Hello,

We sell learning toys. Our largest customer, a retail chain, goes over our range every spring with its returns list in hand, and snapped limbs and dead batteries head that list. For next year we need a talking toy robot with a remote control and a display tray that both stand in. We plan 60,000 sets a year, for children of four to eight, indoors.

The robot asks questions aloud, shows a picture of at least 45 x 25 mm, and answers key presses. Our games need ten keys on the robot (four directions, five answers, one to wake it) and nine on the remote. Its mouth has to move with the speech, at least twice a second. Children should be able to pose its head, arms and legs, and it should stay as posed. Pressing a key must not push it over when it stands on a table.

The complete set, arms down, gets a shelf space 340 mm wide, 140 mm deep and 370 mm high. It may weigh 1 kg with batteries. The remote may be 60 mm wide, for small hands.

Whatever a child can grip must bear a pull of 70 N in any direction and a twist of 0.45 N m. Robot and remote run on ordinary household batteries behind doors that need a tool. A battery put in backwards must do no harm, and a year in a cupboard must not empty the robot's.

The maker is a toy moulding shop that assembles by hand. Its presses take tools with at most two moving cores, and nothing should need adjusting on the line.

Regards,
Product manager, learning toys

---

**What the brief really loads**

Three demands shape this toy more than its electronics do. A child pulls at 70 N on anything that sticks out. A finger presses keys on the chest of a light figure. And every joint must hold a pose without adjustment on the line. The shelf space allows a robot of a little over 300 mm, with the remote beside it.

**Where the weight and the batteries go**

I want the supply low down, so I look at the legs first. With their contacts, two standing AA cells need 56 mm of height, and below its narrow waist the leg has about 50 mm inside. The supply would also have to cross a turning hip. So the cells lie low in the back of the torso. I take four. Three nearly flat cells at 0.9 V give 2.7 V, which can't feed 3.3 V electronics; four still give 3.6 V. The remote takes two AAA cells.

The screen sits high on the chest with the main board behind it, and the keys sit below on their own board. The opening shows 54 x 28 mm of a 64 x 32 dot LCD. A 36 mm speaker sits partly in front of the top cell and sounds through a grille above it. The torso comes out 106 mm wide at the bottom and 57 mm deep before its raised details.

Ten separate switches would each need soldering and would stack up their own height errors. I use one silicone mat per key board instead, with a carbon pill under each dome. A key moves 0.8 mm, at a planned 0.9 N.

That force decides the feet. The upper edge of the top arrow key is 137 mm above the floor. The heel curves at 46 mm about the hip axis and carries two pads, so that at any turn from 0 to 38 degrees one pad's centre lies at least 38.7 mm behind the axis. With 640 g taken as centred over the hips, the robot tips at 6.28 N x 38.7 / 137 = 1.8 N, twice the key force.

**A mouth that keeps up with speech**

A drive in the torso would need a rod through a neck that turns 30 degrees each way. I put the drive in the head, so that only six thin wires pass through the neck's 15 x 9 mm bore.

The motor is a small brushed 130 type. Behind its resistors I expect 0.7 mN m at 5000 rpm. The jaw's weight asks 1 mN m, so direct drive fails. A light spring also carries the jaw shut and takes up the gear play; it asks 4 mN m shut and 7 mN m open. One 5 to 1 stage gives 3.5 mN m at best, which is too little. Two stages, 40/10 and 50/10, make 20 to 1: 0.7 x 20 x 0.8 = 11 mN m. At 5000 rpm the jaw turns at 1500 degrees a second, so its 15 degrees take 10 ms at full speed. Whether a 50 ms pulse also covers the run-up from rest has to be worked out. Two pulses per stroke at 30% duty allow three strokes a second.

Children will force the jaw. Two spring pawls in the acetal wheel are meant to slip at 0.02 N m, which is 0.1 N m at the jaw. The stalled motor gives only 0.021 N m there, so it can't slip them itself. A 3 mm hexagon steel shaft carries the torque out to two ear caps, which drive the jaw and trap it.

**Joints that stay put**

Click stops would hold only at their notches, and they wear. I use greased rubber rings, squeezed by fixed gaps, so nobody sets a friction screw. At the shoulder a 1.5 mm cord sits in 1.12 mm of room, a quarter squeezed. I estimate that it holds 0.05 to 0.14 N m. An arm of about 35 g asks less than 0.035 x 9.81 x 0.111 = 0.038 N m, even with all its mass at the fingertips. Neck and hips turn about vertical axes, so gravity doesn't move them.

Each limb ends in a flange that is trapped between the torso shells. To pull it out, a child has to break plastic, not undo a snap. Inside the arm, an acetal peg of 10 mm runs from the shoulder into the tube, and the arm's upper screw passes through it.

The antenna is the best handle on the toy, so its stalk is TPU and bends. At its 5 mm waist, less the 2.4 mm wire bore, 70 N makes 70 / 16.5 = 4.2 MPa, which TPU bears easily.

**Shells for simple tools**

At 60,000 sets, injection moulding suits nearly every plastic piece. The shells are ABS, because it takes paint and solvent cement, which polypropylene doesn't. Walls are 2.2 mm on torso, head and legs, 2 mm on the remote and 1.6 mm on the arms, with 1.5 degrees of draft on the large skins. Head, torso and limbs split into front and rear halves, so screw bosses and half bearings lie along the pull. Some pieces need moving cores, but none needs more than two: the jaw has two for its keyholes, and each leg half has one for the sole's screw.

Both arms use the same shoulder and tube mouldings. The right one is turned round, so its screws face the back.

The tray is one HIPS moulding with a straight pull. The remote's seat leans back 10 degrees, so the remote rests against the rear wall.

Motor, speaker, LCD, backlight, rings, screws and foot pads are bought. Battery contacts are stamped from spring strip and heat-staked. Shoulders in front of each plus contact let only a cell's nub through, so a reversed cell leaves the circuit open.

**Putting it together**

The gearbox has all three axes in its parting plane. Sector, clutch and motor are laid in one by one, and the lid winds the spring as it closes. The head is built on the neck, and the jaw goes on last with its shaft. The torso front takes screen, keys and boards, then head, arms and legs, and six screws close the back over them. Plugs on a board all differ, so they can't be swapped. Parents open only the battery doors, whose screws stay captive. For repair, the six torso screws free every limb.

**Check against the brief**

- Shelf space: met. The set is 303 of 340 mm wide, as the right hand reaches just past the tray, and 124.5 of 140 mm deep; the antenna tops out at 332 of 370 mm with the robot in the tray.
- Mass: 905 g with cells by estimate, too near 1 kg to call met; to be weighed, and the tray's wall thinned if need be.
- Picture and keys: met, 54 x 28 mm against 45 x 25, ten keys and nine.
- Remote's width: met, 54 of 60 mm.
- Mouth: three strokes a second if 50 ms pulses suffice, two if they must last 75 ms; to be tested once the run-up is known.
- Holding a pose: to be tested over the mouldings' scatter.
- Key press: 1.8 N against 0.9 N by calculation; to be tested. Children won't stop at 0.9 N, and on rubber pads a harder poke would tip it. So the foot pads are of hard polyethylene, on which a hard poke at a key should slide it back instead. That takes a friction coefficient below 38.7 / 137 = 0.28, yet above 0.9 / 6.28 = 0.14 so that it stands still while a key is pressed. Hard polyethylene should lie between; to be tested on bare tables and on tablecloths.
- Pull of 70 N: missed across the arms. Along the arm the peg bears it, with 70 / 46 = 1.5 MPa at its screw hole, but across the hand, with the arm against a stop, its 70 N x 0.111 m = 7.8 N m is more than a shoulder closed by one screw bears. The wrist is no better: 70 N x 0.034 m = 2.4 N m makes 184 MPa in its 6 x 3.6 mm tongue, bent the thin way, and acetal yields at about 65 MPa. Before release peg and wrists must be of TPU, stiff enough to hold a pose but free over enough length to bend into line with the pull, as the antenna does. That length and the sections still have to be worked out, and so does the right wrist's hold in its palm, where ABS is now cemented to ABS. Shoulder and torso stops must bear the bending that is left, and the whole arm must then be tested. For the antenna I estimate that neck and shells bear about 85 N; to be tested, as are legs, jaw and the remote's antenna. At a foot, 70 N x 0.088 m = 6.2 N m comes near what defeats the shoulder, so the hip's split tube must be worked out first.
- Twist of 0.45 N m: to be tested, above all at the arm's small stop lug.
- Batteries: tool-locked doors and harmless reversal are met by the geometry. A year asleep at about 10 microamperes takes 88 mAh, a small part of an AA cell; to be tested. But so far only the power key sends it to sleep. Left awake, it draws 50 mA for screen and lamps and is empty within days, so the controller must also switch itself off.
- Moving cores: met, two at most. Adjustment: none planned.

The model doesn't have the flexible arms yet: its pegs and left wrist are still of acetal, and its right wrist is of ABS.

Two clashes in play remain open. The heels meet if both legs are turned far out, so the hips' stops must come sooner. The right thumb has to be turned clear of the leg before that arm swings, so the arm must stand further out; the shelf space leaves 37 mm.

design.py (build123d, millimetres) builds the pieces and their assembly, and ends with product, the parts list, where each made piece names the folder of its shop programs. Its other words: bodies: what moves as one, the first standing still; joins: how the copies of a body hold; joints: a tree, each at 0 in the pose drawn; stops: copies that meet at the end of a range; couples: gears, screws, belts and cables; springs: their two ends; cables: drawn only; order: each copy with the way it comes from, and how far; show: about six seconds of the product at work; bends: pressed aside as the other moves; yearly: how many are made in a year; spec: the ratings, loads, sizes and flows of such a product; drives: what moves each axis; tools: tool points with their payload. Part 1 of 4:

FILE: design.py
"""Talking learning robot with its infrared remote and display tray.

Shells are drawn facing +z with y up, so that z is the pull of their moulds; UPRIGHT stands them up.
Left and right are the robot's own. side is FRONT or REAR; inset shrinks a skin to give the room inside it.
"""

import math
from bisect import bisect
from functools import cache
from itertools import accumulate

from build123d import *


FRONT, REAR = 1, -1
WALL, THIN, REMOTE_WALL, TRAY_WALL = 2.2, 1.6, 2, 2.4  # large shells, arms, remote, tray
DRAFT, SKIN_DRAFT, BORE_DRAFT = 1, 1.5, 0.6  # walls lean so that they leave the mould
PLAY, KEY_PLAY = 0.12, 0.25  # a side
LIP_H, LEAD_IN = 1.2, 0.3  # tongue between two shells, chamfer on holes and pegs

# Thread-forming screws by diameter: pilot, clearance hole, boss, bore of the well
BIG, SMALL = 2.6, 2.2
SCREW_SEATS = {BIG: (2.05, 2.9, 5.4, 5.4), SMALL: (1.75, 2.5, 4.5, 4.7)}
SEAT, WELL_WALL = 1.5, 1.2
RIDGE_W, RIDGE_H = 0.6, 0.35  # energy director of an ultrasonic weld, drawn as moulded: it melts into the flat rim opposite
DOWEL_D, DOWEL_L, DOWEL_POST, DOWEL_PLAY, NEST_H = 1.6, 2, 3.6, 0.03, 1.2  # pegs and collars that place one half on the other

# Motor and speaker
DC_MOTOR_D = 20.1  # can diameter
DC_MOTOR_FLATS = [15.1]  # thickness over the can's flats; none if it is round
DC_MOTOR_BODY = 25  # length of the can and its end cap
DC_MOTOR_CAP = 5  # length of the end cap
DC_MOTOR_TABS = 3  # length of the terminals behind it
DC_MOTOR_SHAFT = 2  # shaft diameter, round
DC_MOTOR_SHAFT_L = 9  # shaft's end from the front
DC_MOTOR_BOSS = 6.1  # boss round the shaft, diameter
DC_MOTOR_BOSS_H = 1.6  # boss height
DC_MOTOR_SCREWS = []  # threads in the front from the middle, along x; none if it is clamped
DC_MOTOR_THREAD = 0  # their thread
DC_MOTOR_VENTS = []  # cooling windows in the can, height; none if closed
SPEAKER_D = 36  # outside diameter
SPEAKER_H = 5.5  # depth over all
SPEAKER_RIM = 2.4  # width of the gasket on the rim
SPEAKER_RIM_H = 0.7  # gasket thickness
SPEAKER_TRAY = 3  # basket depth, rim to floor
SPEAKER_FLOOR = 29  # diameter of the basket's floor
SPEAKER_CUP = 16  # magnet cup diameter
SPEAKER_VENT = 3  # vents in the floor

HEAD_TURN, LEG_TURN, LEFT_SWING, RIGHT_SWING, SWIVELS, REMOTE_LEAN = 18, 38, 8, -19, (-9, -12), 10
NECK_RANGE, JAW_RANGE, SWING_BACK, SWING_UP, SWIVEL_RANGE, WRIST_RANGE, HIP_RANGE, THUMB_CLEAR = 30, 15, 30, 120, 90, 60, 40, -50

# Torso, about its middle
TORSO_Z, TORSO_TOP, TORSO_BOTTOM = 150, 47, -47.7
TORSO_CORNERS = (46.6, 43.8), (53, -39.5)
TORSO_DEPTH, TORSO_EDGE = 28.5, 3.2  # each shell
TORSO_INSIDE = TORSO_DEPTH - WALL
PANEL_W, PANEL_H, PANEL_Y, PANEL_RISE = 73, 72, 2, 0.5
SCREEN_W, SCREEN_H, SCREEN_Y, RECESS_W, RECESS_H, RECESS_Z = 54, 28, 20, 69, 32.5, 26
TORSO_SCREWS = [(s * x, y) for x, y in ((37, 35.5), (41.5, -5), (42, -31)) for s in (1, -1)]
TORSO_JOINT = 14  # where wells and bosses meet
SHOULDER_X, SHOULDER_Y, HIP_X, HIP_PAD_W, HIP_PAD_DEPTH = 50, 25, 27, 26, 15

# Chest keys
PAD_Y, RING_D, RING_BORE, SPOKE = -18, 29.5, 15, 1.6
ROUND_KEY_D, POWER_W, POWER_H, POWER_Y = 11.6, 15, 7.6, -39.5
ROUND_KEYS = [(0, PAD_Y), (-28.5, -10), (28.5, -10), (-23, -25), (23, -25)]
ARROW_R, ARROW_TURNS = 11.2, (0, 90, 180, 270)
KEY_FLANGE, KEY_WALL, KEY_TRAVEL, CHEST_KEY_H, KEY_BEVEL = 1.1, 1.1, 0.8, 4.4, 0.8
MAT_T, DOME_H, DOME_D, DOME_PRELOAD = 0.8, 3.6, 7.6, 0.1
DOME_CROWN, DOME_WEB, PILL_D, PILL_T, VENT_W, VENT_H = (2, 2.6), 0.52, 2.8, 0.5, 1.2, 0.25  # crown: radius and height
KEY_STACK = KEY_FLANGE + DOME_H - DOME_PRELOAD  # from the shell's inside to the board

# Boards, screen and speaker
BOARD_T = 1.6
KEY_BOARD_Z, MAIN_BOARD_Z, EYE_BOARD_Z = TORSO_INSIDE - KEY_STACK, 17, 22  # their front faces
KEY_BOARD = [(-37.5, -2), (-37.5, -32), (-18, -42), (-5, -44.2), (5, -44.2), (18, -42), (37.5, -32), (37.5, -2)]
KEY_BOARD_SCREWS = [(-17, -5.5), (17, -5.5), (-15, -37), (15, -37)]
MAIN_BOARD = [(-41, 0.5), (41, 0.5), (41, 30.5), (33, 30.5), (33, 40), (-33, 40), (-33, 30.5), (-41, 30.5)]
MAIN_BOARD_SCREWS = [(x, y) for x in (-37.5, 37.5) for y in (6, 26)]
EYE_BOARD = [(-21, 3.5), (21, 3.5), (21, 26.5), (-21, 26.5)]
EYE_BOARD_SCREWS = [(0, 7), (0, 23)]
MAIN_PLUGS = {"battery": (-21, 7), "speaker": (21, 7), "keys": (0, 5), "motor": (-11, 28), "eyes": (9, 28)}  # seen from the parts' side
EYE_PLUGS, KEY_PLUG, REMOTE_PLUGS = {"main": (-10, 7), "antenna": (-9, 23)}, (0, -9.5), {"battery": (-14.5, 67), "antenna": (0, 116)}
WIRE_D = 0.8  # 28 AWG
WINDOW_T, LCD_Z = 1.5, RECESS_Z - 1.5  # the wall between window and glass keeps a poke off the glass
LCD_W, LCD_H, LCD_T, LCD_POCKET, POCKET_WALL = 65, 36, 2.2, 5, 1.5
STRIP_L, STRIP_W, STRIP_X, STRIP_SQUEEZE = 20, 2, 30, 0.6  # beside the board's screws, where it can't bow away
STRIP_H, STRIP_SLOT = LCD_Z - LCD_T - MAIN_BOARD_Z + STRIP_SQUEEZE, (2.5, 20.6)  # squeezed by a tenth, it fills 83% of its slot
BACKLIGHT, BACKLIGHT_PINS, PIN_HOLE = (54, 29, 3.5), [(20 + s * 1.27, 33.5) for s in (-1, 1)], 0.9
FRAME_PEGS = [(-25, 36.5), (25, 36.5)]
SPEAKER_Y, SPEAKER_Z, SPEAKER_EDGE = 20, -8, SPEAKER_RIM_H + 0.5
CLAMP_EARS, CLAMP_EAR_R, CLAMP_Z, CLAMP_STEP = (45, 225), 23.5, -5, 1.9
FOAM_T, FOAM_SQUEEZE = 1.5, 0.5  # behind the speaker's rim, and where the jaw shuts
GRILLE = [(26.8, 25), (30, 20), (33.2, 11)]  # height and length of each slot

# Battery bays for IEC LR6 (AA) and LR03 (AAA): diameter, length, count, wall of the shell
AA, AAA = (14.3, 50.3, 4, WALL), (10.3, 44.3, 2, REMOTE_WALL)
BAY_Y, BAY_WALL, DOOR_T, DOOR_HEEL, CELL_GAP, CELL_END = -8.4, 1.5, 1.7, 5, 0.5, 2.7
CONTACT_T, CONTACT_R, CONTACT_LEAN, CONTACT_TIP = 0.2, 0.8, 9, 50
CONTACT_SETBACK = {AA: 4.2, AAA: 6}  # from the cell's end to the peg; the foot before the peg springs with the leaf
CONTACT_FOOT, CONTACT_SOLDER = {AA: (-1.8, 1.4), AAA: (-3.2, 1.4)}, {AA: (2.7, -0.9), AAA: (0, -2.6)}  # heel and toe, and the lead's place, from the peg
CONTACT_W, SILL_DROP = {AA: 7.4, AAA: 5.8}, {AA: 4.5, AAA: 2.6}  # the sill ends that far from the cell's axis
GATE_PROUD = 0.7  # shoulders before each plus leaf; the plus nub is 1 (AA) or 0.8 (AAA) high at least
MARK_L, MARK_W, MARK_DEPTH = 5, 1.2, 0.3  # plus and minus in the bay's floor
CONTACT_PEG, CONTACT_HOLE, STAKE_D, STAKE_H = 1.8, 1.95, 3, 0.6  # each peg is heat-staked over its contact
STAKE_L = STAKE_H * (STAKE_D / CONTACT_PEG) ** 2  # what stands above the contact as moulded
DOOR_SEAT, KEEPER_ROOM, KEEPER, SCREW_WAIST = 3.2, 1.1, (4.2, 1.6, 0.25), (1.5, 2.2)  # a toothed washer on its waist keeps the door's screw captive

# Neck, from the top of the torso
COLLAR_D, COLLAR_H, NECK_W, NECK_DEPTH = 38, 3.9, 23, 17
JOURNAL_D, JOURNAL_BORE, NECK_FLANGE_D, NECK_FLANGE_T, NECK_FLANGE_Y = 20, 15.4, 25.6, 2.7, -4.1
NECK_LUG_R, NECK_LUG_W, NECK_LUG_T = 16.5, 8, 1.7
NECK_WAIST, NECK_BORE, NECK_CROWN, NECK_HEAD = (20, 14), (15, 9), (26, 20), 3
HEAD_Y = 39.5  # up to the jaw's axis

# Head, about the jaw's axis. Rows: height, half width, half depth
HEAD_ROWS = [(-30, 4, 3.6), (-29.2, 11.5, 10.5), (-26.7, 19.8, 18), (-22.2, 27.8, 25), (-17.4, 32.4, 29.3), (-12.5, 35, 31.6), (-5, 36.3, 32.8), (10, 35.8, 33),
             (26, 34.6, 32.6), (37, 32.6, 31), (44.5, 28, 27.3), (49, 19.5, 19.5), (50.9, 10.5, 10.5), (51.6, 2, 2)]
JAW_ROWS = [(-33.5, 4, 4.5), (-32.8, 11.3, 12), (-30, 21.4, 21.5), (-25, 30.3, 28.6), (-19.5, 35.5, 32.6), (-14.5, 38, 34.5), (-9, 39.1, 35.4), (0, 39.4, 35.7),
            (12, 39.7, 36)]
HEAD_TOP, HEAD_FLOOR, HEAD_SEAT = 51.6, -30.3, -26
LIP_Y, JAW_WALL, THROAT = -5.8, 2, ((16.2, -5.8), (12, -31))
CHEEK_L, CHEEK_R, RIM_SLOPE = 4.3, 4.5, 10
GUARD_INSET, GUARD_Y, CHIN_RIB_X = 1.2, -18, 9  # mouth guard, and the ribs in the jaw under it
EAR_R, EAR_X, CAP_D, CAP_H, CAP_HEX, CAP_STEM, CAP_STEM_X = 9.6, 39.5, 17, 2.2, 7.6, 7, 30
EYE_X, EYE_Y, EYE_Z, EYE_TILT = 14.6, 15.2, 36.3, 10
EYE_RIM, EYE_WHITE, EYE_HOLE, EYE_T = (18.2, 27.4), (15.6, 24.8), (13.2, 22), 1.4
PUPIL, PUPIL_Y = (10.2, 13.6), -2
BROW = [(5.5, 45.2, 2), (7.5, 36, 2), (17.6, 35.3, 8), (25.4, 31.6, 2.5), (29.6, 36.4, 3), (19.8, 44.9, 14)]  # corners with their radii
BROW_T, BROW_PEGS, BROW_PEG_D = 2.8, [(11, 40.5), (20, 39)], 2.2
HEAD_SCREWS = {joint: [(x, y), (-x, y)] for x, y, joint in ((26.5, 26, 10), (27, -9, 3))}  # by where wells and bosses meet

# Antennas: ball, collar and stalk diameters
HEAD_BALL, REMOTE_BALL = (21, 10, 6.2), (18.6, 8.6, 5.6)
BALL_NECK, BALL_WALL, STALK_END = 15.6, 1.4, 5  # from the ball's centre
STALK_ROOT, STALK_R, STALK_BEND, STALK_RUN = 50, 28, 58, 20.3
STALK_BORE, STALK_WAIST, LAMP_D, LAMP_FLANGE, LAMP_LIP = 2.4, 5, 3, 3.8, 3.3

# Jaw drive, module 0.5, 20 to 1
MODULE, SHIFT, BACKLASH = 0.5, 0.3, 0.1
PINION_TEETH, WHEEL_TEETH, SECTOR_CIRCLE, SECTOR_TEETH = 10, 40, 50, range(-4, 5)
CLUTCH_Y = MODULE * (PINION_TEETH + SECTOR_CIRCLE) / 2
MOTOR_Y = CLUTCH_Y + MODULE * (PINION_TEETH + WHEEL_TEETH) / 2
MOTOR_X = 8  # the front of its can
CHAMBER_X, CHAMBER_BOTTOM, CHAMBER_DEPTH, BOX_WALL, BOX_END = (9.6, 19), -11, 11, 1.5, 2.2
WHEEL_X, WHEEL_W, PINION_L, SECTOR_X, SECTOR_W = 10, 3.2, 7.8, 14.5, 3.5
CLUTCH_D, CLUTCH_FLUTES, PAWL_R, PAWL_W, PAWL_ARC = 7, 6, 6.1, 1.3, 120
SHAFT_HEX, SHAFT_L, PIN_D, PIN_L, HUB_D, HUB_JOURNAL = 3, 79, 2, 12, 6.4, 5.4
KNURL_D, KNURL_L, KNURL_PRESS = 2.6, 4.5, 0.02  # the shaft's ends are cross knurled to 2.85, which passes the sector, but drawn plain
SHAFT_TIP, SHAFT_POINT, FUNNEL = 2, 30, (3.7, 1.5)  # the shaft's points find the sector's funnel, which turns them into line
TAIL_Y, TAIL_Z, JAW_PAD = -8.5, (-1.86, 6.5), (2, 5)
PAD_AT = SECTOR_X + 1.4, TAIL_Y - 0.3 + JAW_PAD[1] / 2
BOX_SCREWS, BOX_MOUNTS, BOX_MOUNT_Z = [(-14, 15), (4, -7), (14, 40.2)], [(-4, 13.5), (-9, 41.6)], -14
BOX_DOWELS = [(2.5, 40.2), (15, -15.5)]
SPRING_WIRE, SPRING_R, SPRING_TURNS, SPRING_PITCH, SPRING_LEG, SPRING_X, SPRING_PRELOAD = 0.5, 3.75, 2.5, 0.7, 9, 11, 25

# Shoulder, from its base; arm, from the shoulder's screw
SHOULDER_L, SHOULDER_R, ARM_X, ARM_SPLAY = 19, 16, 6.5, 17.5
SHOULDER_FLAT = 16.3, 61.5  # the small flat on top: distance and direction
SPIGOT_R, SPIGOT_BORE, SPIGOT_FLANGE, SPIGOT_L, SPIGOT_END, SHOULDER_RING_X = 7, 4.4, 9, 4.9, -8.2, -1.9
SHOULDER_LUG_R, SHOULDER_LUG_ARC = 12.2, 270 - SWING_UP - SWING_BACK  # lug, range and a stop of 90 make a full turn
STUB_R, STUB_BORE, STUB_FLANGE, STUB_TOP, STUB_UNDER, STUB_END = 5, 2.2, 6.2, -4.9, -6.9, -43.5  # the swivel peg
STUB_LUG_R, STUB_LUG_W, STUB_NOSE, STUB_SEAT = 8, 9, 3.75, 4.5
SHOULDER_DOWELS, ARM_DOWELS = [(11.5, 6), (-6.6, -7)], [(-9.2, -31), (11.4, -59)]
CORD, RING_GROOVE, RING_GAP = 1.5, 1, 1.2  # greased friction rings, in a groove or between two faces
TUBE_TOP, TUBE_END, TUBE_R = -18.5, -65, (11, 14.7)
TUBE_GROOVES, ARM_SCREWS, GUIDE_Y = (-27, -42.5, -57.5), (-25.5, -54.5), -48
CUFF_RIBS, CUFF_PITCH = [(-46.3, 16.6), (-52.7, 18.3), (-59.1, 20), (-65.5, 21)], 6.4
PALM_Y, PALM_R, PEG_DROP = -74.5, 13, 6  # the right hand hangs lower, clear of the cuff
LINK_W, LINK_T, TRUNNION_D, TRUNNION_L, CHEEK_X, CHEEK_T, TUBE_MOUTH = 6, 3.6, 4, 5.5, 3, 2, 19.2
FINGER_TURNS, FINGER_ROOT, FINGER_TIP, FINGER_WALL = (-63, -18, 22, 84), (8.3, 4.8), (26, 7.8), 1.3
FINGER_FLARE = (FINGER_TIP[1] - FINGER_ROOT[1]) / (FINGER_TIP[0] - FINGER_ROOT[0])
PALM_RIDGES, PALM_DOWELS = ((28, 77), (103, 174)), (52, 140)  # angles between wrist and fingers
PALM_WEB, WEB_ARC = (6.2, 8), (220, 320)  # a welded wall right behind the fingers' band

# Leg, from the underside of the foot; x outward from the hip. Tiers: height, middle, half width, half depth
FOOT_Z, LEG_H = 14, 88.4
HIP_R, HIP_FLANGE, HIP_FLANGE_Y, HIP_LUG_R, HIP_LUG_X = 7, 10, LEG_H + WALL + RING_GAP, 12.4, (-6.3, -2.3)
THIGH = (74.3, 1, 15, 15), (LEG_H, -0.8, 15.6, 15.4)
WAIST = (48, 1.6, 12.6, 12.6), (80, 1.6, 12.6, 12.6)
SHIN = (27, 3.3, 19.3, 18.9), (54.6, 3, 17.8, 17.4)
KNEE = (59, 15), (64, 18.7), (65.8, 19.4), (67.4, 19.4), (69.2, 18.7), (74.2, 15.2)  # height, half width
ANKLE_Y, FOOT_X, FOOT_HALF, FOOT_SHOULDER, TOE, HEEL = 35.5, 7.5, 31, 17, 47.5, 46
HEEL_TURNS, HEEL_CORNER, HEEL_H = (0, 19, 38, 57), 18, 10  # it curves about the hip, so that it reaches as far back with the leg turned
TOE_PLATES = [(28.5, 31, 19), (22.4, 38, 18), (16.8, 43.5, 17), (11, 47.5, 15)]  # each lip: height, reach, half width
TOE_X, TOE_SLOPE = 6.5, 28
LEG_SCREWS, LEG_JOINT, SOLE_SCREWS, SOLE_T, SOLE_BOSS = [(0, 80.3), (3, 44)], 5, (30, -31), 2, 6.3
PAD_REACH, PAD_TURNS, PAD_D, PAD_H = 40.3, (6, 38), 8, 2.5  # one pad under the toe, two under the heel

# Remote, from its lower end
REMOTE_AT, REMOTE_W, REMOTE_L = (142, 4, 13), 54, 130
REMOTE_FACE, REMOTE_BULGE, REMOTE_BACK, RAMP = 8.5, 13.4, 11, (56, 44.5)  # depths
FACE_W, BULGE_W, DIAL_SINK = 41.5, 29, 0.6
DIAL, DIAL_Y, DIAL_T, OVAL_KEY, ENTER_KEY, REMOTE_KEY_H = (38.5, 40.5), 94, 2.2, (14.5, 5.8), (11, 14), 5
OVAL_KEYS = [(x, y) for y in (121.5, 66.5) for x in (-10.8, 10.8)]
POINTERS = [(0, 13.2, 0), (-11.7, 0, 90), (0, -13.2, 180), (11.7, 0, 270)]
REMOTE_BOARD_Z = REMOTE_FACE - REMOTE_WALL - KEY_STACK
REMOTE_BOARD = [(-21.5, 61.7), (21.5, 61.7), (21.5, 126), (-21.5, 126)]
REMOTE_BOARD_SCREWS, REMOTE_SCREWS = [(-17.5, 76.5), (17.5, 76.5)], [(x, y) for y in (112, 13) for x in (-17.5, 17.5)]
REMOTE_BAY_Y, REMOTE_STALK_L = 34.5, 56

# Tray. Blocks: right, left, front, back
TRAY_BASE, TRAY_RIM, TRAY_H = (-112.5, 108.5, -64, 60.5), (-106, 102.5, -61, 57), 38
BASIN_RIM, BASIN_FLOOR, FOOT_WELL, WELL_FLOOR = (-98, 95, -54, 49.5), 16, (-80, 70, -50.8, 46.8), FOOT_Z - SOLE_T - PAD_H
POCKET_BASE, POCKET_H, POCKET_FRONT_H, POCKET_SLOPE = (100, 188.5, -24, 46), 79, 37.5, (-11, 27)
POCKET_W, POCKET_FRONT = 60, -12
PARTITION_Z = 24  # the wall between basin and pocket ends there underneath, in a blunt edge
PLAQUE_X, PLAQUE_W, PLAQUE_BOTTOM, PLAQUE_SIDE, CREST_W, CREST_H = -2, 89, 12, 27, 68, 46


# ---------------------------------------------------------------- outlines and features

def tan(angle):
    return math.tan(math.radians(angle))


def polar(radius, angle):
    return radius * math.cos(math.radians(angle)), radius * math.sin(math.radians(angle))


def polygon(points, radius=0):
    with BuildSketch() as outline:
        Polygon(*points, align=None)
        if radius:
            fillet(outline.vertices(), radius)
    return outline.face()


def rounded(width, height, radius=0):
    return polygon([(-width / 2, -height / 2), (width / 2, -height / 2), (width / 2, height / 2), (-width / 2, height / 2)], radius)


def disc(diameter):
    return Face(Wire.make_circle(diameter / 2))


def stadium(length, width):
    with BuildSketch() as outline:
        SlotOverall(length, width)
    return outline.face()


def hexagon(flats):
    return polygon([polar(flats / math.sqrt(3), 60 * k) for k in range(6)])


def oval(width, height):
    """A four-centre oval."""
    a, b = max(width, height) / 2, min(width, height) / 2
    chord = math.hypot(a, b)
    half = (chord - a + b) / 2
    end = half * chord / a
    x, y = a - end + end * b / chord, end * a / chord
    with BuildSketch() as outline:
        with BuildLine():
            for s in (1, -1):
                ThreePointArc((s * x, -s * y), (s * a, 0), (s * x, s * y))
                ThreePointArc((s * x, s * y), (0, s * b), (-s * x, s * y))
        make_face()
    return Rot(0, 0, 90 * (height > width)) * outline.face()


def teardrop(radius):
    """A round waist with a point toward -y, which keys it."""
    with BuildSketch() as outline:
        with BuildLine():
            ThreePointArc(polar(radius, -45), (0, radius), polar(radius, 225))
            Polyline(polar(radius, 225), (0, -radius * math.sqrt(2)), polar(radius, -45))
        make_face()
    return outline.face()


def grown(outline, by):
    return Face(outline.outer_wire().offset_2d(by, Kind.INTERSECTION)) if by else outline


def drafted(outline, z0, z1, lean=DRAFT, edge=0):
    """The outline, true at z0, drawn to z1. It narrows by lean (widens, if that is negative); edge rounds the far end."""
    way = Vector(0, 0, z1 - z0)
    block = Solid.extrude(Pos(0, 0, z0) * outline, way)
    if lean:
        block = block.draft(block.faces() - block.faces().filter_by(Plane.XY), Plane((0, 0, z0), z_dir=way), lean)
    if edge:
        block = block.fillet(edge, block.faces().sort_by(Axis((0, 0, 0), way))[-1].edges())
    return block


def cone(diameter, z0, z1, lean=DRAFT):
    base, high = Plane((0, 0, z0), x_dir=(0, 1, 0), z_dir=(0, 0, z1 - z0)), abs(z1 - z0)
    return Solid.make_cone(diameter / 2, diameter / 2 - high * tan(lean), high, base) if lean else Solid.make_cylinder(diameter / 2, high, base)


def lead_in(diameter, z, way):
    """The chamfer at the mouth of a hole that runs from z that way."""
    return cone(diameter + 2 * LEAD_IN, z, z + math.copysign(1.5 * LEAD_IN, way), 45)


def peg(diameter, root, tip, lean=0):
    """A peg with a chamfered tip."""
    body = cone(diameter, root, tip, lean)
    return body.chamfer(LEAD_IN, None, body.faces().sort_by(Axis((0, 0, 0), (0, 0, tip - root)))[-1].edges())


def rib(x0, x1, y0, y1, z0, z1, lean=-BORE_DRAFT):
    """A rib or block, true at its free end z0, that thickens toward its root z1."""
    return drafted(Pos((x0 + x1) / 2, (y0 + y1) / 2) * rounded(abs(x1 - x0), abs(y1 - y0)), z0, z1, lean)


def upright(outline, y0, y1, lean=0, edge=0):
    """An outline in plan (its -y is the front), drawn up from y0 to y1."""
    return Rot(-90, 0, 0) * drafted(outline, y0, y1, lean, edge)


def crosswise(outline, x0, x1):
    """An outline in side view, given as (z, y), drawn across from x0 to x1."""
    return Rot(0, -90, 0) * drafted(outline, -x0, -x1, 0)


def turned(profile, axis):
    """A profile of (radius, place along the axis) points, or a face in those terms, turned about X, Y or Z."""
    face = profile if isinstance(profile, Face) else polygon(profile)
    plane = {"X": Plane(origin=(0, 0, 0), x_dir=(0, 1, 0), z_dir=(0, 0, -1)), "Y": Plane.XY, "Z": Plane.XZ}[axis]
    return Solid.revolve(plane * face, 360, getattr(Axis, axis))


def rod(radius, start, end, axis):
    return turned([(0, start), (radius, start), (radius, end), (0, end)], axis)


def ball(radius):
    with BuildSketch() as profile:
        Circle(radius)
        split(bisect_by=Plane.YZ)
    return turned(profile.face(), "Y")


def half_space(side):
    return rib(-300, 300, -300, 300, 0, side * 300, 0)


def faceted(facets, inset=0, side=FRONT):
    """A convex half block, cut by facets (point, outward normal) that are given for the front."""
    block = half_space(side)
    for (x, y, z), (a, b, c) in facets:
        block = block.split(Plane((x, y, side * z), z_dir=(a, b, side * c)).offset(-inset), Keep.BOTTOM).solid()
    return block


def half_ring(y, half, depth, fullness, lean, side):
    """Half of a level section: fullness 2 is an ellipse, 4 nearly square. Its flanks lean in from the parting."""
    turns = [k * math.pi / 400 for k in range(401)]
    rises = [abs(math.sin(t)) ** (2 / fullness) if 0 < k < 400 else 0 for k, t in enumerate(turns)]
    fine = [Vector((half - lean * r) * math.copysign(abs(math.cos(t)) ** (2 / fullness), math.cos(t)), y, side * depth * r) for t, r in zip(turns, rises)]
    run = [0, *accumulate((b - a).length for a, b in zip(fine, fine[1:]))]
    spots = [(bisect(run, s := run[-1] * k / 12) - 1, s) for k in range(1, 12)]
    points = [fine[0], *(fine[i] + (fine[i + 1] - fine[i]) * ((s - run[i]) / (run[i + 1] - run[i])) for i, s in spots), fine[-1]]
    ways = [Vector(-lean, 0, way * side * depth).normalized() * (run[-1] / 12) for way in (1, -1)]
    return Edge.make_spline(points, ways, parameters=list(range(13)), scale=False)


def sculpted(rows, fullness, inset=0, side=0, lean=0, count=26):
    """A smooth body through rows, whole or the half on one side; fullness gives each section's by its height."""
    meridian, sections = Edge.make_spline([Vector(half, y, depth) for y, half, depth in rows]), []
    for k in range(count + 1):
        at, way = meridian @ (k / count), meridian % (k / count)
        out = Vector(way.Y, -way.X).normalized()
        half, depth = at.X - inset * out.X, at.Z - inset * out.X
        size = at.Y - inset * out.Y, half, depth, fullness(at.Y), min(tan(lean) * depth / max(out.X, 0.12), 0.3 * half)
        arcs = [half_ring(*size, s) for s in ((side,) if side else (FRONT, REAR))]
        sections.append(Wire(arcs + [Edge.make_line(arcs[0] @ 1, arcs[0] @ 0)] * abs(side)))
    return Solid.make_loft(sections)


def add_bosses(spots, screw, joint, root, depth, within=None, diameter=None):
    """Screw bosses from the joint to their root in the wall, with pilots of that depth; within trims them to a curved wall."""
    pilot, _, boss, _ = SCREW_SEATS[screw]
    for spot in spots:
        body = Pos(*spot) * cone(diameter or boss, joint, root, -BORE_DRAFT)
        add(body & within if within else body)
        add([Pos(*spot) * cone(pilot, joint, joint + math.copysign(depth, root - joint), BORE_DRAFT), Pos(*spot) * lead_in(pilot, joint, root - joint)],
            mode=Mode.SUBTRACT)


def well_bore(screw, joint, skin, by=0):
    """The room in a screw well, from its seat out through the skin."""
    way = math.copysign(1, skin - joint)
    return cone(SCREW_SEATS[screw][3] + 2 * by, joint + way * (SEAT - by), skin + 3 * way, -BORE_DRAFT)


def add_wells(spots, screw, joint, skin, within=None, nest=False):
    """Screw wells that reach in from the skin to the joint; nest gives each a collar that centres the boss."""
    _, hole, boss, bore = SCREW_SEATS[screw]
    way = math.copysign(1, joint - skin)
    end = joint + way * NEST_H * nest
    for spot in spots:
        body = Pos(*spot) * cone(bore + 2 * WELL_WALL, end, skin, -BORE_DRAFT)
        add(body & within if within else body)
        add([Pos(*spot) * well_bore(screw, joint, skin), Pos(*spot) * cone(hole, joint, skin, 0)], mode=Mode.SUBTRACT)
        if nest:
            seat = boss + 2 * DOWEL_PLAY
            add([Pos(*spot) * cone(seat, joint, end, -BORE_DRAFT), Pos(*spot) * lead_in(seat, end, -way)], mode=Mode.SUBTRACT)


def add_dowels(spots, side, pegs, within=None, length=DOWEL_L):
    """Pegs on the parting of one half, or their holes in the other; within gives each a post up to that curved wall."""
    hole = DOWEL_D + 2 * DOWEL_PLAY
    for spot in spots:
        if within:
            add(Pos(*spot) * cone(DOWEL_POST, 0, side * 20, -BORE_DRAFT) & within)
        if pegs:
            add(Pos(*spot) * peg(DOWEL_D, 0, -side * length))
        else:
            add(Pos(*spot) * cone(hole, 0, side * (length + 0.4), 0), mode=Mode.SUBTRACT)


def add_lip(rim, wall, side):
    """The rear shell's tongue or the front shell's rebate; rim gives the outline at the parting by its inset."""
    if side == FRONT:
        add(drafted(rim(wall - 1.05), 0, LIP_H + 0.2, 0), mode=Mode.SUBTRACT)
    else:
        add(drafted(Face(rim(wall - 0.95).outer_wire(), [rim(wall - 0.03).outer_wire()]), 0, LIP_H, 0))


def ridge_section(at=0):
    return Plane.XZ * polygon([(at - RIDGE_W / 2, 0), (at, -RIDGE_H), (at + RIDGE_W / 2, 0), (at, RIDGE_H)])


def weld_ridge(radius, start, end):
    """A V ridge on one half's parting face. It stands on the other half's flat rim, and melts away in the weld."""
    return Rot(0, 0, start) * Solid.revolve(ridge_section(radius), end - start, Axis.Z)


def straight_ridge(start, end):
    run = Vector(end) - Vector(start)
    return Pos(*start) * Rot(0, 0, math.degrees(math.atan2(-run.X, run.Y))) * Solid.extrude(ridge_section(), (0, run.length, 0))


def parting_face(body):
    return Face(next(f for f in body.faces() if f.bounding_box().size.Z < 1e-3 and abs(f.center().Z) < 1e-3).outer_wire())


def mirrored(piece):
    with BuildPart() as other:
        add(piece.mirror(Plane.YZ))
    return other.part


# ---------------------------------------------------------------- battery bays
# A bay is drawn about its middle on the shell's skin, z inward, the cells along x.

def bay_sizes(cell):
    """Half length, half width, floor and the cells' places across."""
    d, length, count, _ = cell
    pitch = d + CELL_GAP
    return length / 2 + CELL_END, count * pitch / 2 + 0.2, DOOR_T + 0.8 + d, [(k - (count - 1) / 2) * pitch for k in range(count)]


def door_screw_x(cell):
    return bay_sizes(cell)[0] + 5.4


def door_tabs(cell):
    return (-15, 15) if cell is AA else (0,)


def door_outline(cell, by=0):
    long, wide, _, _ = bay_sizes(cell)
    x0, x1, y, ear = -long - DOOR_HEEL - by, long + 1.7 + by, wide + 1.3 + by, 4.6 + by
    tip = door_screw_x(cell) + ear
    return polygon([(x0, -y), (x1, -y), (x1, -ear), (tip, -ear), (tip, ear), (x1, ear), (x1, y), (x0, y)], 1.5)


def contact_peg_x(cell):
    return cell[1] / 2 - CONTACT_SETBACK[cell]


def plus_ends(cell):
    """The end at which each lane has its plus, and the lane."""
    return [((-1) ** k, y) for k, y in enumerate(bay_sizes(cell)[3])]


def plus_stop(cell):
    """Where the plus leaf bears on its sill."""
    return cell[1] / 2 + (SILL_DROP[cell] - 0.5) * tan(CONTACT_LEAN)


def plus_gate(cell):
    """A sill holds the plus leaf back between two shoulders. The nub reaches it; the flat end of a reversed cell stops short."""
    long, _, floor, _ = bay_sizes(cell)
    axis, leaf, shoulder = floor - cell[0] / 2 - 0.05, CONTACT_W[cell] / 2 + 0.3, 0.65 * cell[3]
    face = cell[1] / 2 - GATE_PROUD + 0.05
    with BuildPart() as gate:
        with Locations([(0, s * (leaf + shoulder / 2)) for s in (1, -1)]):
            add(rib(face, long + 1, -shoulder / 2, shoulder / 2, axis - 1.5, floor + 0.5))
        add(rib(face, plus_stop(cell), -leaf - 0.5, leaf + 0.5, axis + SILL_DROP[cell], floor + 0.5))
    return gate.part


def polarity_marks(cell):
    floor, x = bay_sizes(cell)[2], cell[1] / 2 - 8
    bar = drafted(rounded(MARK_W, MARK_L), floor, floor + MARK_DEPTH, 0)
    return [Pos(end * s * x, y) * Rot(0, 0, turn) * bar for s, y in plus_ends(cell) for end, turn in ((1, 0), (1, 90), (-1, 0))]


def bay_body(cell, staked):
    long, wide, floor, lanes = bay_sizes(cell)
    contact = floor + BAY_WALL + CONTACT_T
    with BuildPart() as bay:
        add(drafted(door_outline(cell, 1.3), 1, DOOR_T + 1.6, 0))  # ledge
        add(drafted(rounded(2 * (long + BAY_WALL), 2 * (wide + BAY_WALL), 2), floor + BAY_WALL, 1, -BORE_DRAFT))
        with Locations((door_screw_x(cell), 0)):
            add([cone(9.6, DOOR_SEAT + KEEPER_ROOM + 1.3, 1, -DRAFT), cone(SCREW_SEATS[SMALL][2], 10.4, 1, -BORE_DRAFT)])
        with Locations([(s * contact_peg_x(cell), y) for s in (1, -1) for y in lanes]):
            if staked:
                add([cone(CONTACT_PEG, floor + 1, contact, 0), cone(STAKE_D, contact, contact + STAKE_H, 0)])
            else:
                add(peg(CONTACT_PEG, floor + 1, contact + STAKE_L))
    return bay.part


def bay_hollow(cell, by=0):
    """What is formed from outside: the door's recess, the cells' room and the screw's seat."""
    long, wide, floor, lanes = bay_sizes(cell)
    with BuildPart() as hollow:
        add(drafted(rounded(2 * (long + by), 2 * (wide + by), 0.8 + by), floor + by, 0, -BORE_DRAFT))
        if not by:
            for y in lanes[1:]:  # dividers
                add(Pos(0, y - (cell[0] + CELL_GAP) / 2) * rib(-14, 14, -0.7, 0.7, floor - 0.22 * cell[0], floor + 1), mode=Mode.SUBTRACT)
            add([Pos(0, y) * Rot(0, 0, 90 - 90 * s) * plus_gate(cell) for s, y in plus_ends(cell)], mode=Mode.SUBTRACT)
            add(polarity_marks(cell))
        add(drafted(door_outline(cell, 0.2 + by), -2, DOOR_T + 0.05 + (0.05 if by else 0), 0))
        with Locations((door_screw_x(cell), 0)):
            add([cone(7.2 + 2 * by, 0, DOOR_SEAT + by, 0), cone(4.4 + 2 * by, 0, DOOR_SEAT + KEEPER_ROOM + by, 0)])
            add(cone(SCREW_SEATS[SMALL][0] + 2 * by, 0, 10.4, 0))
    return hollow.part


def bay_windows(cell):
    """Slots for the contacts' leaves, and pockets for the door's tabs."""
    long, _, floor, _ = bay_sizes(cell)
    end, half = cell[1] / 2, CONTACT_W[cell] / 2 + 0.2
    leaves = [rib(s * side * start, s * side * (long - 0.1), y - half, y + half, floor - 0.01, floor + 3, 0)
              for s, y in plus_ends(cell) for side, start in ((1, plus_stop(cell) + 0.06), (-1, end - 0.4))]
    return leaves + tab_pockets(cell)


def tab_pockets(cell):
    long = bay_sizes(cell)[0]
    return [rib(-long - x0, -long - 1.75, y - 3.4, y + 3.4, z, 5, 0) for y in door_tabs(cell) for x0, z in ((DOOR_HEEL + 0.2, DOOR_T), (DOOR_HEEL + 1.6, cell[3]))]


def battery_door(cell):
    long, wide, _, _ = bay_sizes(cell)
    under = cell[3] + 0.1
    with BuildPart() as door:
        add(drafted(door_outline(cell), DOOR_T, 0, 2))
        with Locations([(x, 0) for x in (-15, 15)]):  # ribs that keep the cells down
            add(rib(-0.6, 0.6, 1 - wide, wide - 1, DOOR_T + 0.45, 1))
        with Locations([(-long - DOOR_HEEL, y) for y in door_tabs(cell)]):
            add([rib(0, 1.4, -3, 3, DOOR_T, under + 1.2, 0), rib(-1.3, 1.4, -3, 3, under, under + 1.2, 0)])
        with Locations((door_screw_x(cell), 0)):
            add(cone(6.8, 1, DOOR_SEAT, 0))
            add([cone(4.7, -1, 2, 0), cone(SCREW_SEATS[SMALL][1], 0, 4, 0)], mode=Mode.SUBTRACT)
    return door.part


def contact_sizes(cell):
    """Straight lengths of foot, leaf and tip. The leaf's knee touches the cell on its axis."""
    mid, root = CONTACT_R + CONTACT_T / 2, 90 + CONTACT_LEAN
    sin_lean, cos_lean = polar(1, CONTACT_LEAN)[::-1]
    drop = CONTACT_T / 2 + BAY_WALL + 0.1 + cell[0] / 2
    leaf = (drop - mid * (1 + 2 * sin_lean)) / cos_lean
    bend_x = cell[1] / 2 + CONTACT_T / 2 - 0.04 + mid * (1 - cos_lean) + leaf * sin_lean - mid * cos_lean
    return bend_x - contact_peg_x(cell), leaf, 2, root


def battery_contact(cell, leaves):
    """A foot on z = 0 with a hole for each peg, and leaves toward +y that hang down into the bay."""
    foot, leaf, tip, root = contact_sizes(cell)
    mid, pitch, width = CONTACT_R + CONTACT_T / 2, cell[0] + CELL_GAP, CONTACT_W[cell]
    lanes = [(k - (leaves - 1) / 2) * pitch for k in range(leaves)]
    with BuildSketch(Plane.YZ) as section:
        with BuildLine():
            path = Line((0, CONTACT_T / 2), (foot, CONTACT_T / 2))
            path = JernArc(path @ 1, path % 1, mid, -root)
            path = Line(path @ 1, path @ 1 + (path % 1) * leaf)
            path = JernArc(path @ 1, path % 1, mid, CONTACT_TIP)
            Line(path @ 1, path @ 1 + (path % 1) * tip)
        trace(line_width=CONTACT_T)
    with BuildPart() as contact:
        with Locations([(x, 0) for x in lanes]):
            add(Solid.extrude(Pos(-width / 2, 0, 0) * section.sketch.face(), (width, 0, 0)))
        add(rib(lanes[0] - width / 2, lanes[-1] + width / 2, *CONTACT_FOOT[cell], 0, CONTACT_T, 0))
        with Locations([(x, 0) for x in lanes]):
            add(cone(CONTACT_HOLE, -0.5, 1, 0), mode=Mode.SUBTRACT)
    return contact.part


def make_aa_contact():
    return battery_contact(AA, 1)


def make_aa_bridge():
    return battery_contact(AA, 2)


def make_aaa_contact():
    return battery_contact(AAA, 1)


def make_aaa_bridge():
    return battery_contact(AAA, 2)


def make_robot_door():
    return battery_door(AA)


def make_remote_door():
    return battery_door(AAA)


# ---------------------------------------------------------------- keys, mats and boards

def key_cap(outline, flange, height):
    """A hollow cap. z = 0 is the top of its flange, which bears on the shell's inside; a web across it presses the dome."""
    with BuildPart() as key:
        add(drafted(flange, 0, -KEY_FLANGE, 0))
        add(drafted(outline, 0, height, DRAFT, 0.7))
        add(drafted(grown(outline, -KEY_WALL), -KEY_FLANGE, height - 1.4) - rib(-0.6, 0.6, -20, 20, -KEY_FLANGE, height), mode=Mode.SUBTRACT)
    return key.part


def arrow_outline(by=0):
    """The upper quarter of the ring between two spokes, about its dome."""
    spoke = SPOKE / 2 + KEY_PLAY - by
    with BuildSketch() as outline:
        with Locations((0, -ARROW_R)):
            Circle(RING_D / 2 - KEY_PLAY + by)
            Circle(RING_BORE / 2 + KEY_PLAY - by, mode=Mode.SUBTRACT)
        with Locations(Pos(0, spoke * math.sqrt(2) - ARROW_R) * Rot(0, 0, 45)):
            Rectangle(RING_D, RING_D, align=Align.MIN, mode=Mode.INTERSECT)
    return outline.face()


def pointer_outline(width, height, radius):
    return polygon([(-width / 2, -height / 3), (width / 2, -height / 3), (0, 2 * height / 3)], radius)


def make_round_key():
    return key_cap(disc(ROUND_KEY_D), disc(ROUND_KEY_D + 1.8), CHEST_KEY_H)


def make_power_key():
    return key_cap(oval(POWER_W, POWER_H), oval(POWER_W + 3, POWER_H + 0.8), CHEST_KEY_H - 0.3)


def make_arrow_key():
    height = CHEST_KEY_H - 0.8
    with BuildPart() as key:
        add(key_cap(arrow_outline(), arrow_outline(0.7), height))
        add(drafted(Pos(0, -0.3) * pointer_outline(6, 5.2, 0.6), height - 0.2, height + 0.4, 10))
    return key.part


def chest_domes():
    arrows = [(polar(ARROW_R, turn)[0], PAD_Y + polar(ARROW_R, turn)[1]) for turn in (t + 90 for t in ARROW_TURNS)]
    return ROUND_KEYS + arrows + [(0, POWER_Y)]


def remote_domes():
    return OVAL_KEYS + [(x, DIAL_Y + y) for x, y, _ in POINTERS] + [(0, DIAL_Y)]


def dome_mat(outline, domes, bosses):
    # Silicone of 40 Shore A; a dome folds at 0.9 N. Its carbon pill stands one key stroke over the contact, and a groove lets its air out
    foot, crown, pill = Vector(DOME_D / 2, MAT_T), Vector(DOME_CROWN), (PILL_D / 2, KEY_TRAVEL + PILL_T)
    low, high = (end + (crown - foot).normalized().rotate(Axis.Z, 90) * DOME_WEB for end in (foot, crown))
    with BuildPart() as mat:
        add(drafted(polygon(outline, 1.5), 0, MAT_T, 0))
        with Locations(domes):
            add(turned([(0, 0), (foot.X, 0), (foot.X, foot.Y), DOME_CROWN, (crown.X - 0.05, DOME_H), (0, DOME_H)], "Z"))
            add(turned([(0, 0), (low.X, 0), (low.X, low.Y), (high.X, high.Y), (pill[0], high.Y), pill, (0, pill[1])], "Z"), mode=Mode.SUBTRACT)
        add([rib(x - VENT_W / 2, x + VENT_W / 2, -200, 200, 0, VENT_H, 0) for x in {round(x, 1) for x, _ in domes}], mode=Mode.SUBTRACT)
        with Locations(bosses):
            add(cone(SCREW_SEATS[SMALL][2] + 0.2, -1, 2, 0), mode=Mode.SUBTRACT)
    return mat.part


def make_chest_mat():
    return dome_mat(KEY_BOARD, chest_domes(), KEY_BOARD_SCREWS)


def about_dial(spots):
    return [(x, y - DIAL_Y) for x, y in spots]


def make_remote_mat():
    return dome_mat(*map(about_dial, (REMOTE_BOARD, remote_domes(), REMOTE_BOARD_SCREWS + REMOTE_SCREWS[:2])))


def bare_board(outline, holes, pins=()):
    # Outlines and screw holes are the same from either side
    with BuildPart() as board:
        with BuildSketch():
            Polygon(*outline, align=None)
            for spots, diameter in ((holes, SCREW_SEATS[SMALL][1]), (pins, PIN_HOLE)):
                add([Pos(*spot) * disc(diameter) for spot in spots], mode=Mode.SUBTRACT)
        extrude(amount=BOARD_T)
    return board.part


def make_main_board():
    return bare_board(MAIN_BOARD, MAIN_BOARD_SCREWS + FRAME_PEGS, BACKLIGHT_PINS)


def make_key_board():
    return bare_board(KEY_BOARD, KEY_BOARD_SCREWS)


def make_eye_board():
    return bare_board(EYE_BOARD, EYE_BOARD_SCREWS)


def make_remote_board():
    return bare_board(REMOTE_BOARD, REMOTE_BOARD_SCREWS + REMOTE_SCREWS[:2])


# ---------------------------------------------------------------- torso

ROBOT_BAY = Pos(0, BAY_Y, -TORSO_DEPTH)


@cache
def torso_outline(inset=0):
    (x1, y1), (x0, y0) = TORSO_CORNERS
    with BuildSketch() as outline:
        with BuildLine():
            ThreePointArc((x1, y1), (0, TORSO_TOP), (-x1, y1))
            Line((-x1, y1), (-x0, y0))
            ThreePointArc((-x0, y0), (0, TORSO_BOTTOM), (x0, y0))
            Line((x0, y0), (x1, y1))
        make_face()
        fillet(outline.vertices().group_by(Axis.Y)[-1], 7.5)
        fillet([v for v in outline.vertices() if v.Y < 0], 5.5)
    return grown(outline.face(), -inset)


@cache
def torso_skin(side, inset=0):
    with BuildPart() as skin:
        add(drafted(torso_outline(inset), 0, side * (TORSO_DEPTH - inset), SKIN_DRAFT, TORSO_EDGE - inset))
        with Locations([(s * HIP_X, FOOT_Z + LEG_H - TORSO_Z + 8) for s in (1, -1)]):  # level pads over the legs
            add(drafted(rounded(HIP_PAD_W - 2 * inset, 16 - 2 * inset), 0, side * (HIP_PAD_DEPTH - inset)))
    return skin.part


def torso_ports():
    """Half holes on the parting for neck, shoulders and hips."""
    return [rod(JOURNAL_D / 2 + PLAY, TORSO_TOP - 5, TORSO_TOP + 3, "Y"),
            *(Pos(s * HIP_X, 0) * rod(HIP_R + PLAY, TORSO_BOTTOM - 3, TORSO_BOTTOM + 5, "Y") for s in (1, -1)),
            *(Pos(0, SHOULDER_Y) * rod(SPIGOT_R + PLAY, s * (SHOULDER_X - 6), s * (SHOULDER_X + 3), "X") for s in (1, -1))]


def hip_stops(s, inside):
    # Two ribs that the leg's lug meets, with the toe straight ahead and turned out
    turned_out = HIP_LUG_R * math.sin(math.asin(HIP_LUG_X[1] / HIP_LUG_R) + math.radians(HIP_RANGE))
    top, start = FOOT_Z + HIP_FLANGE_Y + 1.8 - TORSO_Z, math.sqrt((HIP_FLANGE + 0.3) ** 2 - turned_out**2)
    return [rib(s * (HIP_X + x), s * (HIP_X + x + math.copysign(1.6, x)), TORSO_BOTTOM, top, start, inside) for x in (HIP_LUG_X[0], turned_out)]


def shoulder_stop(s, inside):
    # A box of ribs above and behind the spigot. The lug meets its end when the arm is up, its floor when the arm is back
    x, clear, y = SHOULDER_X + SPIGOT_END, SPIGOT_FLANGE + 0.4, SHOULDER_Y
    with BuildPart() as stop:
        add(rib(s * (x - 2), s * SHOULDER_X, y + clear, y + clear + 2.4, 0, inside))
        add([rib(s * (x - 1.4), s * SHOULDER_X, y, y + 2, -clear, inside), rib(s * (x - 1.4), s * x, y, y + clear + 1, -clear, inside)])
    return stop.part


def neck_stop(s, inside):
    # A rib that one of the neck's two lugs meets end on
    lug = Pos(0, TORSO_TOP) * Rot(0, s * NECK_RANGE, 0) * rib(-30, 30, -10, 5, -NECK_LUG_W / 2, 20, 0)
    return rib(s * 9, s * 11.8, TORSO_TOP + NECK_FLANGE_Y - NECK_LUG_T, TORSO_TOP, -8, inside) - lug


def torso_shell(side):
    """Wall, lip and shoulder pads."""
    inside = side * (TORSO_INSIDE + 0.5)
    with BuildPart() as shell:
        add(torso_skin(side))
        for s in (1, -1):
            pad = turned([(0, s * 45), (11, s * 45), (11, s * (SHOULDER_X - 0.5)), (0, s * (SHOULDER_X + 0.3))], "X")
            add(Pos(0, SHOULDER_Y) * pad & half_space(side))
        add(torso_skin(side, WALL), mode=Mode.SUBTRACT)
        for u, v in TORSO_SCREWS:  # ribs that tie the bosses to the wall
            reach = (u - 0.6, u + 0.6, v, 60) if v > SHOULDER_Y else (u, math.copysign(60, u), v - 0.6, v + 0.6)
            add(rib(*reach, TORSO_JOINT + 1 if side == FRONT else -2, inside) & torso_skin(side, WALL / 2))
        add_lip(lambda inset: parting_face(torso_skin(side, inset)), WALL, side)
        add(torso_ports(), mode=Mode.SUBTRACT)
    return shell.part


def make_torso_front():
    face, inside = TORSO_DEPTH + PANEL_RISE, TORSO_INSIDE + 0.5
    with BuildPart() as shell:
        add(torso_shell(FRONT))
        add(drafted(Pos(0, PANEL_Y) * rounded(PANEL_W + 1.2, PANEL_H + 1.2, 4), TORSO_DEPTH - 0.1, face, 45))
        add(drafted(Pos(0, POWER_Y) * oval(POWER_W + 3.4, POWER_H + 3.4), TORSO_DEPTH - 0.6, face + 0.3, 15))
        add(drafted(Pos(0, SCREEN_Y) * rounded(RECESS_W + 2.4, RECESS_H + 7.5, 2.5), LCD_Z, inside, -DRAFT))
        add([Pos(0, SCREEN_Y) * lcd_pocket(), *(stop & torso_skin(FRONT, WALL / 2) for s in (1, -1) for stop in hip_stops(s, inside))])
        add_bosses(TORSO_SCREWS[:2], BIG, TORSO_JOINT, inside, 10.5)
        add_bosses(TORSO_SCREWS[2:], BIG, TORSO_JOINT, inside, 12.5)
        add_bosses(MAIN_BOARD_SCREWS, SMALL, MAIN_BOARD_Z, inside, 8)
        add_bosses(KEY_BOARD_SCREWS, SMALL, KEY_BOARD_Z, inside, 5.4)
        add(screen_recess(), mode=Mode.SUBTRACT)
        holes = [Pos(0, SCREEN_Y) * rounded(SCREEN_W, SCREEN_H, 0.5), Pos(0, POWER_Y) * grown(oval(POWER_W, POWER_H), KEY_PLAY)]
        holes += [Pos(*spot) * disc(ROUND_KEY_D + 2 * KEY_PLAY) for spot in ROUND_KEYS]
        holes += [Pos(0, PAD_Y) * Rot(0, 0, turn) * Pos(0, ARROW_R) * arrow_outline(KEY_PLAY) for turn in ARROW_TURNS]
        add([drafted(hole, LCD_Z - 1, face + 1, 0) for hole in holes], mode=Mode.SUBTRACT)
        with Locations(ROUND_KEYS[1:]):  # bevels round the keys
            add(cone(ROUND_KEY_D + 2 * (KEY_PLAY + KEY_BEVEL), face, face - 2 * KEY_BEVEL, 45), mode=Mode.SUBTRACT)
        with Locations((0, PAD_Y)):
            bevel = [(RING_D / 2 - 0.1, face), (RING_D / 2 - 0.1, face - KEY_BEVEL - 0.1), (RING_D / 2 + KEY_BEVEL, face)]
            add(turned(bevel, "Z"), mode=Mode.SUBTRACT)
    return shell.part


def lcd_pocket():
    # Four walls with a lead-in place the glass, and then its frame; the corners are left open
    inner, mouth = rounded(LCD_W + 2 * PLAY, LCD_H + 2 * PLAY), LCD_Z - LCD_POCKET
    with BuildPart() as pocket:
        add([drafted(rounded(*size), mouth, LCD_Z + 0.1, -BORE_DRAFT) for size in ((LCD_W + 2 * POCKET_WALL, 20), (40, LCD_H + 2 * POCKET_WALL))])
        add([drafted(inner, LCD_Z + 0.1, mouth, -BORE_DRAFT), drafted(grown(inner, 0.6), mouth, mouth + 1.2, 30)], mode=Mode.SUBTRACT)
    return pocket.part


def screen_recess(by=0):
    return drafted(Pos(0, SCREEN_Y) * rounded(RECESS_W - 1 + 2 * by, RECESS_H - 1 + 2 * by, 1.5 + by), RECESS_Z - by, TORSO_DEPTH + 2, -10)

def clamp_screws():
    return [(polar(CLAMP_EAR_R, turn)[0], SPEAKER_Y + polar(CLAMP_EAR_R, turn)[1]) for turn in CLAMP_EARS]


def make_torso_rear(staked=True):
    # The back, with battery bay, speaker seat and grille
    inside = -TORSO_INSIDE - 0.5
    with BuildPart() as shell:
        add(torso_shell(REAR))
        add(ROBOT_BAY * bay_body(AA, staked))
        with Locations((0, SPEAKER_Y)):  # the speaker's seat ducts the sound to the grille
            add(cone(SPEAKER_D, SPEAKER_Z, inside, -BORE_DRAFT) - cone(SPEAKER_D - 3, SPEAKER_Z, inside, BORE_DRAFT))
        add_bosses(clamp_screws()[:1], SMALL, CLAMP_Z, inside, 19)
        add_bosses(clamp_screws()[1:], SMALL, CLAMP_Z, -11, 5.6)
        add([stop(s, inside) & torso_skin(REAR, WALL / 2) for stop in (neck_stop, shoulder_stop) for s in (1, -1)])
        add_wells(TORSO_SCREWS, BIG, TORSO_JOINT, inside)
        add([ROBOT_BAY * cut for cut in (bay_hollow(AA), *bay_windows(AA))], mode=Mode.SUBTRACT)
        add([drafted(Pos(0, y) * stadium(length, 1.6), -TORSO_DEPTH - 1, -TORSO_INSIDE + 0.5, 0) for y, length in GRILLE], mode=Mode.SUBTRACT)
    return shell.part


def make_window():
    """A smoked lens that is cemented in the screen's recess."""
    with BuildPart() as window:
        add(drafted(rounded(RECESS_W - 1.2, RECESS_H - 1.2, 1.5), 0, WINDOW_T, 2))
    return window.part


def make_lcd_frame():
    # It follows the glass into its pocket, guides the two strips and the backlight, and places the main board by two pegs
    height = LCD_Z - LCD_T - MAIN_BOARD_Z - 0.05
    with BuildPart() as frame:
        add(drafted(rounded(LCD_W, LCD_H, 1), 0, height, BORE_DRAFT))
        with Locations([(x, y - SCREEN_Y) for x, y in FRAME_PEGS]):
            add(peg(SCREW_SEATS[SMALL][1] - 0.15, 0, -BOARD_T, DRAFT))
        add(drafted(rounded(BACKLIGHT[0] + 0.8, BACKLIGHT[1] + 0.8), 0, height, -BORE_DRAFT), mode=Mode.SUBTRACT)
        with Locations((STRIP_X, 0), (-STRIP_X, 0)):
            add(drafted(rounded(*STRIP_SLOT), 0, height, -DRAFT), mode=Mode.SUBTRACT)
            add([drafted(Pos(0, s * 14.1) * rounded(STRIP_SLOT[0], 5, 0.5), 0, height, -DRAFT) for s in (1, -1)], mode=Mode.SUBTRACT)  # corners cored out
    return frame.part


def make_speaker_clamp():
    # z = 0 is the underside of its ears; a step presses a foam ring on the speaker's rim, and a skirt centres it on its seat
    r, rim = SPEAKER_D / 2, SPEAKER_Z + SPEAKER_EDGE + FOAM_T - FOAM_SQUEEZE - CLAMP_Z
    with BuildPart() as clamp:
        add(turned([(r - CLAMP_STEP, rim), (r + 0.1, rim), (r + 0.15, rim - 3.4), (r + 1.4, rim - 3.4), (r + 1.6, 0), (r + 1.55, SEAT), (r - 1.8, SEAT)], "Z"))
        for turn in CLAMP_EARS:
            add(drafted(Rot(0, 0, turn) * Pos(CLAMP_EAR_R - 2, 0) * rounded(10, 6, 2), 0, SEAT, 0))
            add(Pos(*polar(CLAMP_EAR_R, turn)) * cone(SCREW_SEATS[SMALL][1], 0, SEAT, 0), mode=Mode.SUBTRACT)
    return clamp.part


# ---------------------------------------------------------------- neck and head

def neck_bore():
    with BuildPart() as bore:
        add(upright(disc(JOURNAL_BORE), NECK_FLANGE_Y - NECK_FLANGE_T - 0.3, COLLAR_H - 2, DRAFT))
        add(upright(stadium(*NECK_BORE), 0, HEAD_Y + HEAD_SEAT + NECK_HEAD + 1, DRAFT))
    return bore.part


def layer(outline, y0, y1):
    """An outline in plan between two heights; it thins away from the parting."""
    return upright(outline, y0 - 1, y1 + 1) & rib(-30, 30, y0, y1, 0, 20, BORE_DRAFT).fuse(rib(-30, 30, y0, y1, 0, -20, BORE_DRAFT)).clean()


def make_neck():
    """The collar rides on the torso, and the lower flange squeezes the greased friction ring. The flat waist is keyed in the head."""
    r, low, floor, seat = JOURNAL_D / 2, NECK_FLANGE_Y, HEAD_Y + HEAD_FLOOR, HEAD_Y + HEAD_SEAT
    with BuildPart() as neck:
        with BuildSketch() as profile:
            Polygon((0, -0.2), (COLLAR_D / 2, -0.2), (COLLAR_D / 2, COLLAR_H), (0, COLLAR_H), align=None)
            fillet(profile.vertices().group_by(Axis.X)[-1], 1.5)
        revolve(axis=Axis.Y)
        add(layer(disc(COLLAR_D + 2), 0, COLLAR_H - 0.1), mode=Mode.INTERSECT)
        add(rod(r, low - 1, 1, "Y"))
        add([layer(disc(NECK_FLANGE_D), low - NECK_FLANGE_T, low + 0.05), layer(rounded(2 * NECK_LUG_R, NECK_LUG_W), low - NECK_LUG_T, low + 0.05)])
        add([layer(stadium(NECK_W, NECK_DEPTH), COLLAR_H - 1, floor), layer(stadium(*NECK_CROWN), seat, seat + NECK_HEAD)])
        add(upright(stadium(*NECK_WAIST), floor - 0.5, seat + 0.5))
        add(neck_bore(), mode=Mode.SUBTRACT)
    return neck.part


@cache
def head_skin(side, inset=0):
    return sculpted(HEAD_ROWS, lambda y: 2.95 + 0.55 * math.tanh((y + 13) / 7) - 0.9 * (max(y, 38) - 38) ** 2 / 185, inset, side, SKIN_DRAFT)


def mouth(inset=0):
    """The recess under the upper lip."""
    (z0, y0), (z1, y1) = THROAT
    far = 45
    return crosswise(grown(polygon([(z0, y0), (z1, y1), (z1, -far), (far, -far), (far, y0 + (far - z0) * tan(DRAFT))]), inset), -far, far)


@cache
def head_body(side, inset=0):
    return head_skin(side, inset) - mouth(inset) if side == FRONT else head_skin(side, inset)


def stalk_waist(y0, y1):
    return upright(teardrop(STALK_WAIST / 2), y0, y1)


def stalk_port(y0, y1):
    """Its sides run straight past the lip."""
    r = STALK_WAIST / 2 + 0.05
    return upright(teardrop(r), y0, y1) + rib(-r, r, y0, y1, 0, LIP_H + 0.2, 0)


def head_ports():
    return [stalk_port(HEAD_TOP - 5, HEAD_TOP + 2), upright(grown(stadium(*NECK_WAIST), 0.08), HEAD_FLOOR - 2, HEAD_SEAT + 1),
            *(rod(CAP_STEM / 2 + PLAY, s * (CAP_STEM_X - 1), s * EAR_X, "X") for s in (1, -1))]


def eye_place(s):
    return Pos(s * EYE_X, EYE_Y, EYE_Z) * Rot(0, s * EYE_TILT, 0)


def eye_hole(s, by=0):
    hole = Pos(s * EYE_X, EYE_Y) * drafted(grown(oval(*EYE_HOLE), by), EYE_Z + 3, EYE_BOARD_Z + 2, -DRAFT)
    return hole & eye_place(s) * Pos(0, 0, -EYE_T - by / 4) * half_space(REAR)


def head_shell(side):
    """Wall, lip, the ear bearings and the neck's seat."""
    with BuildPart() as shell:
        add(head_body(side))
        for s in (1, -1):
            add(turned([(0, s * 33), (5.5, s * 33), (5.5, s * (EAR_X - 2.5)), (0, s * (EAR_X - 2.2))], "X") & half_space(side))
            if side == FRONT:
                rim = drafted(oval(*EYE_RIM), EYE_Z, EYE_Z - 9, -6).fuse(drafted(oval(*EYE_RIM), EYE_Z, EYE_Z + 3, 6)).clean()
                add(Pos(s * EYE_X, EYE_Y) * rim & eye_place(s) * half_space(REAR))
        add(upright(stadium(NECK_W, NECK_DEPTH), HEAD_FLOOR, HEAD_SEAT - 2) & half_space(side))
        add(head_body(side, WALL) & rib(-60, 60, HEAD_SEAT - 0.02, 60, 0, side * 40, BORE_DRAFT), mode=Mode.SUBTRACT)  # leaves a level floor
        add_lip(lambda inset: parting_face(head_skin(side, inset)), WALL, side)
        add(head_ports(), mode=Mode.SUBTRACT)
    return shell.part
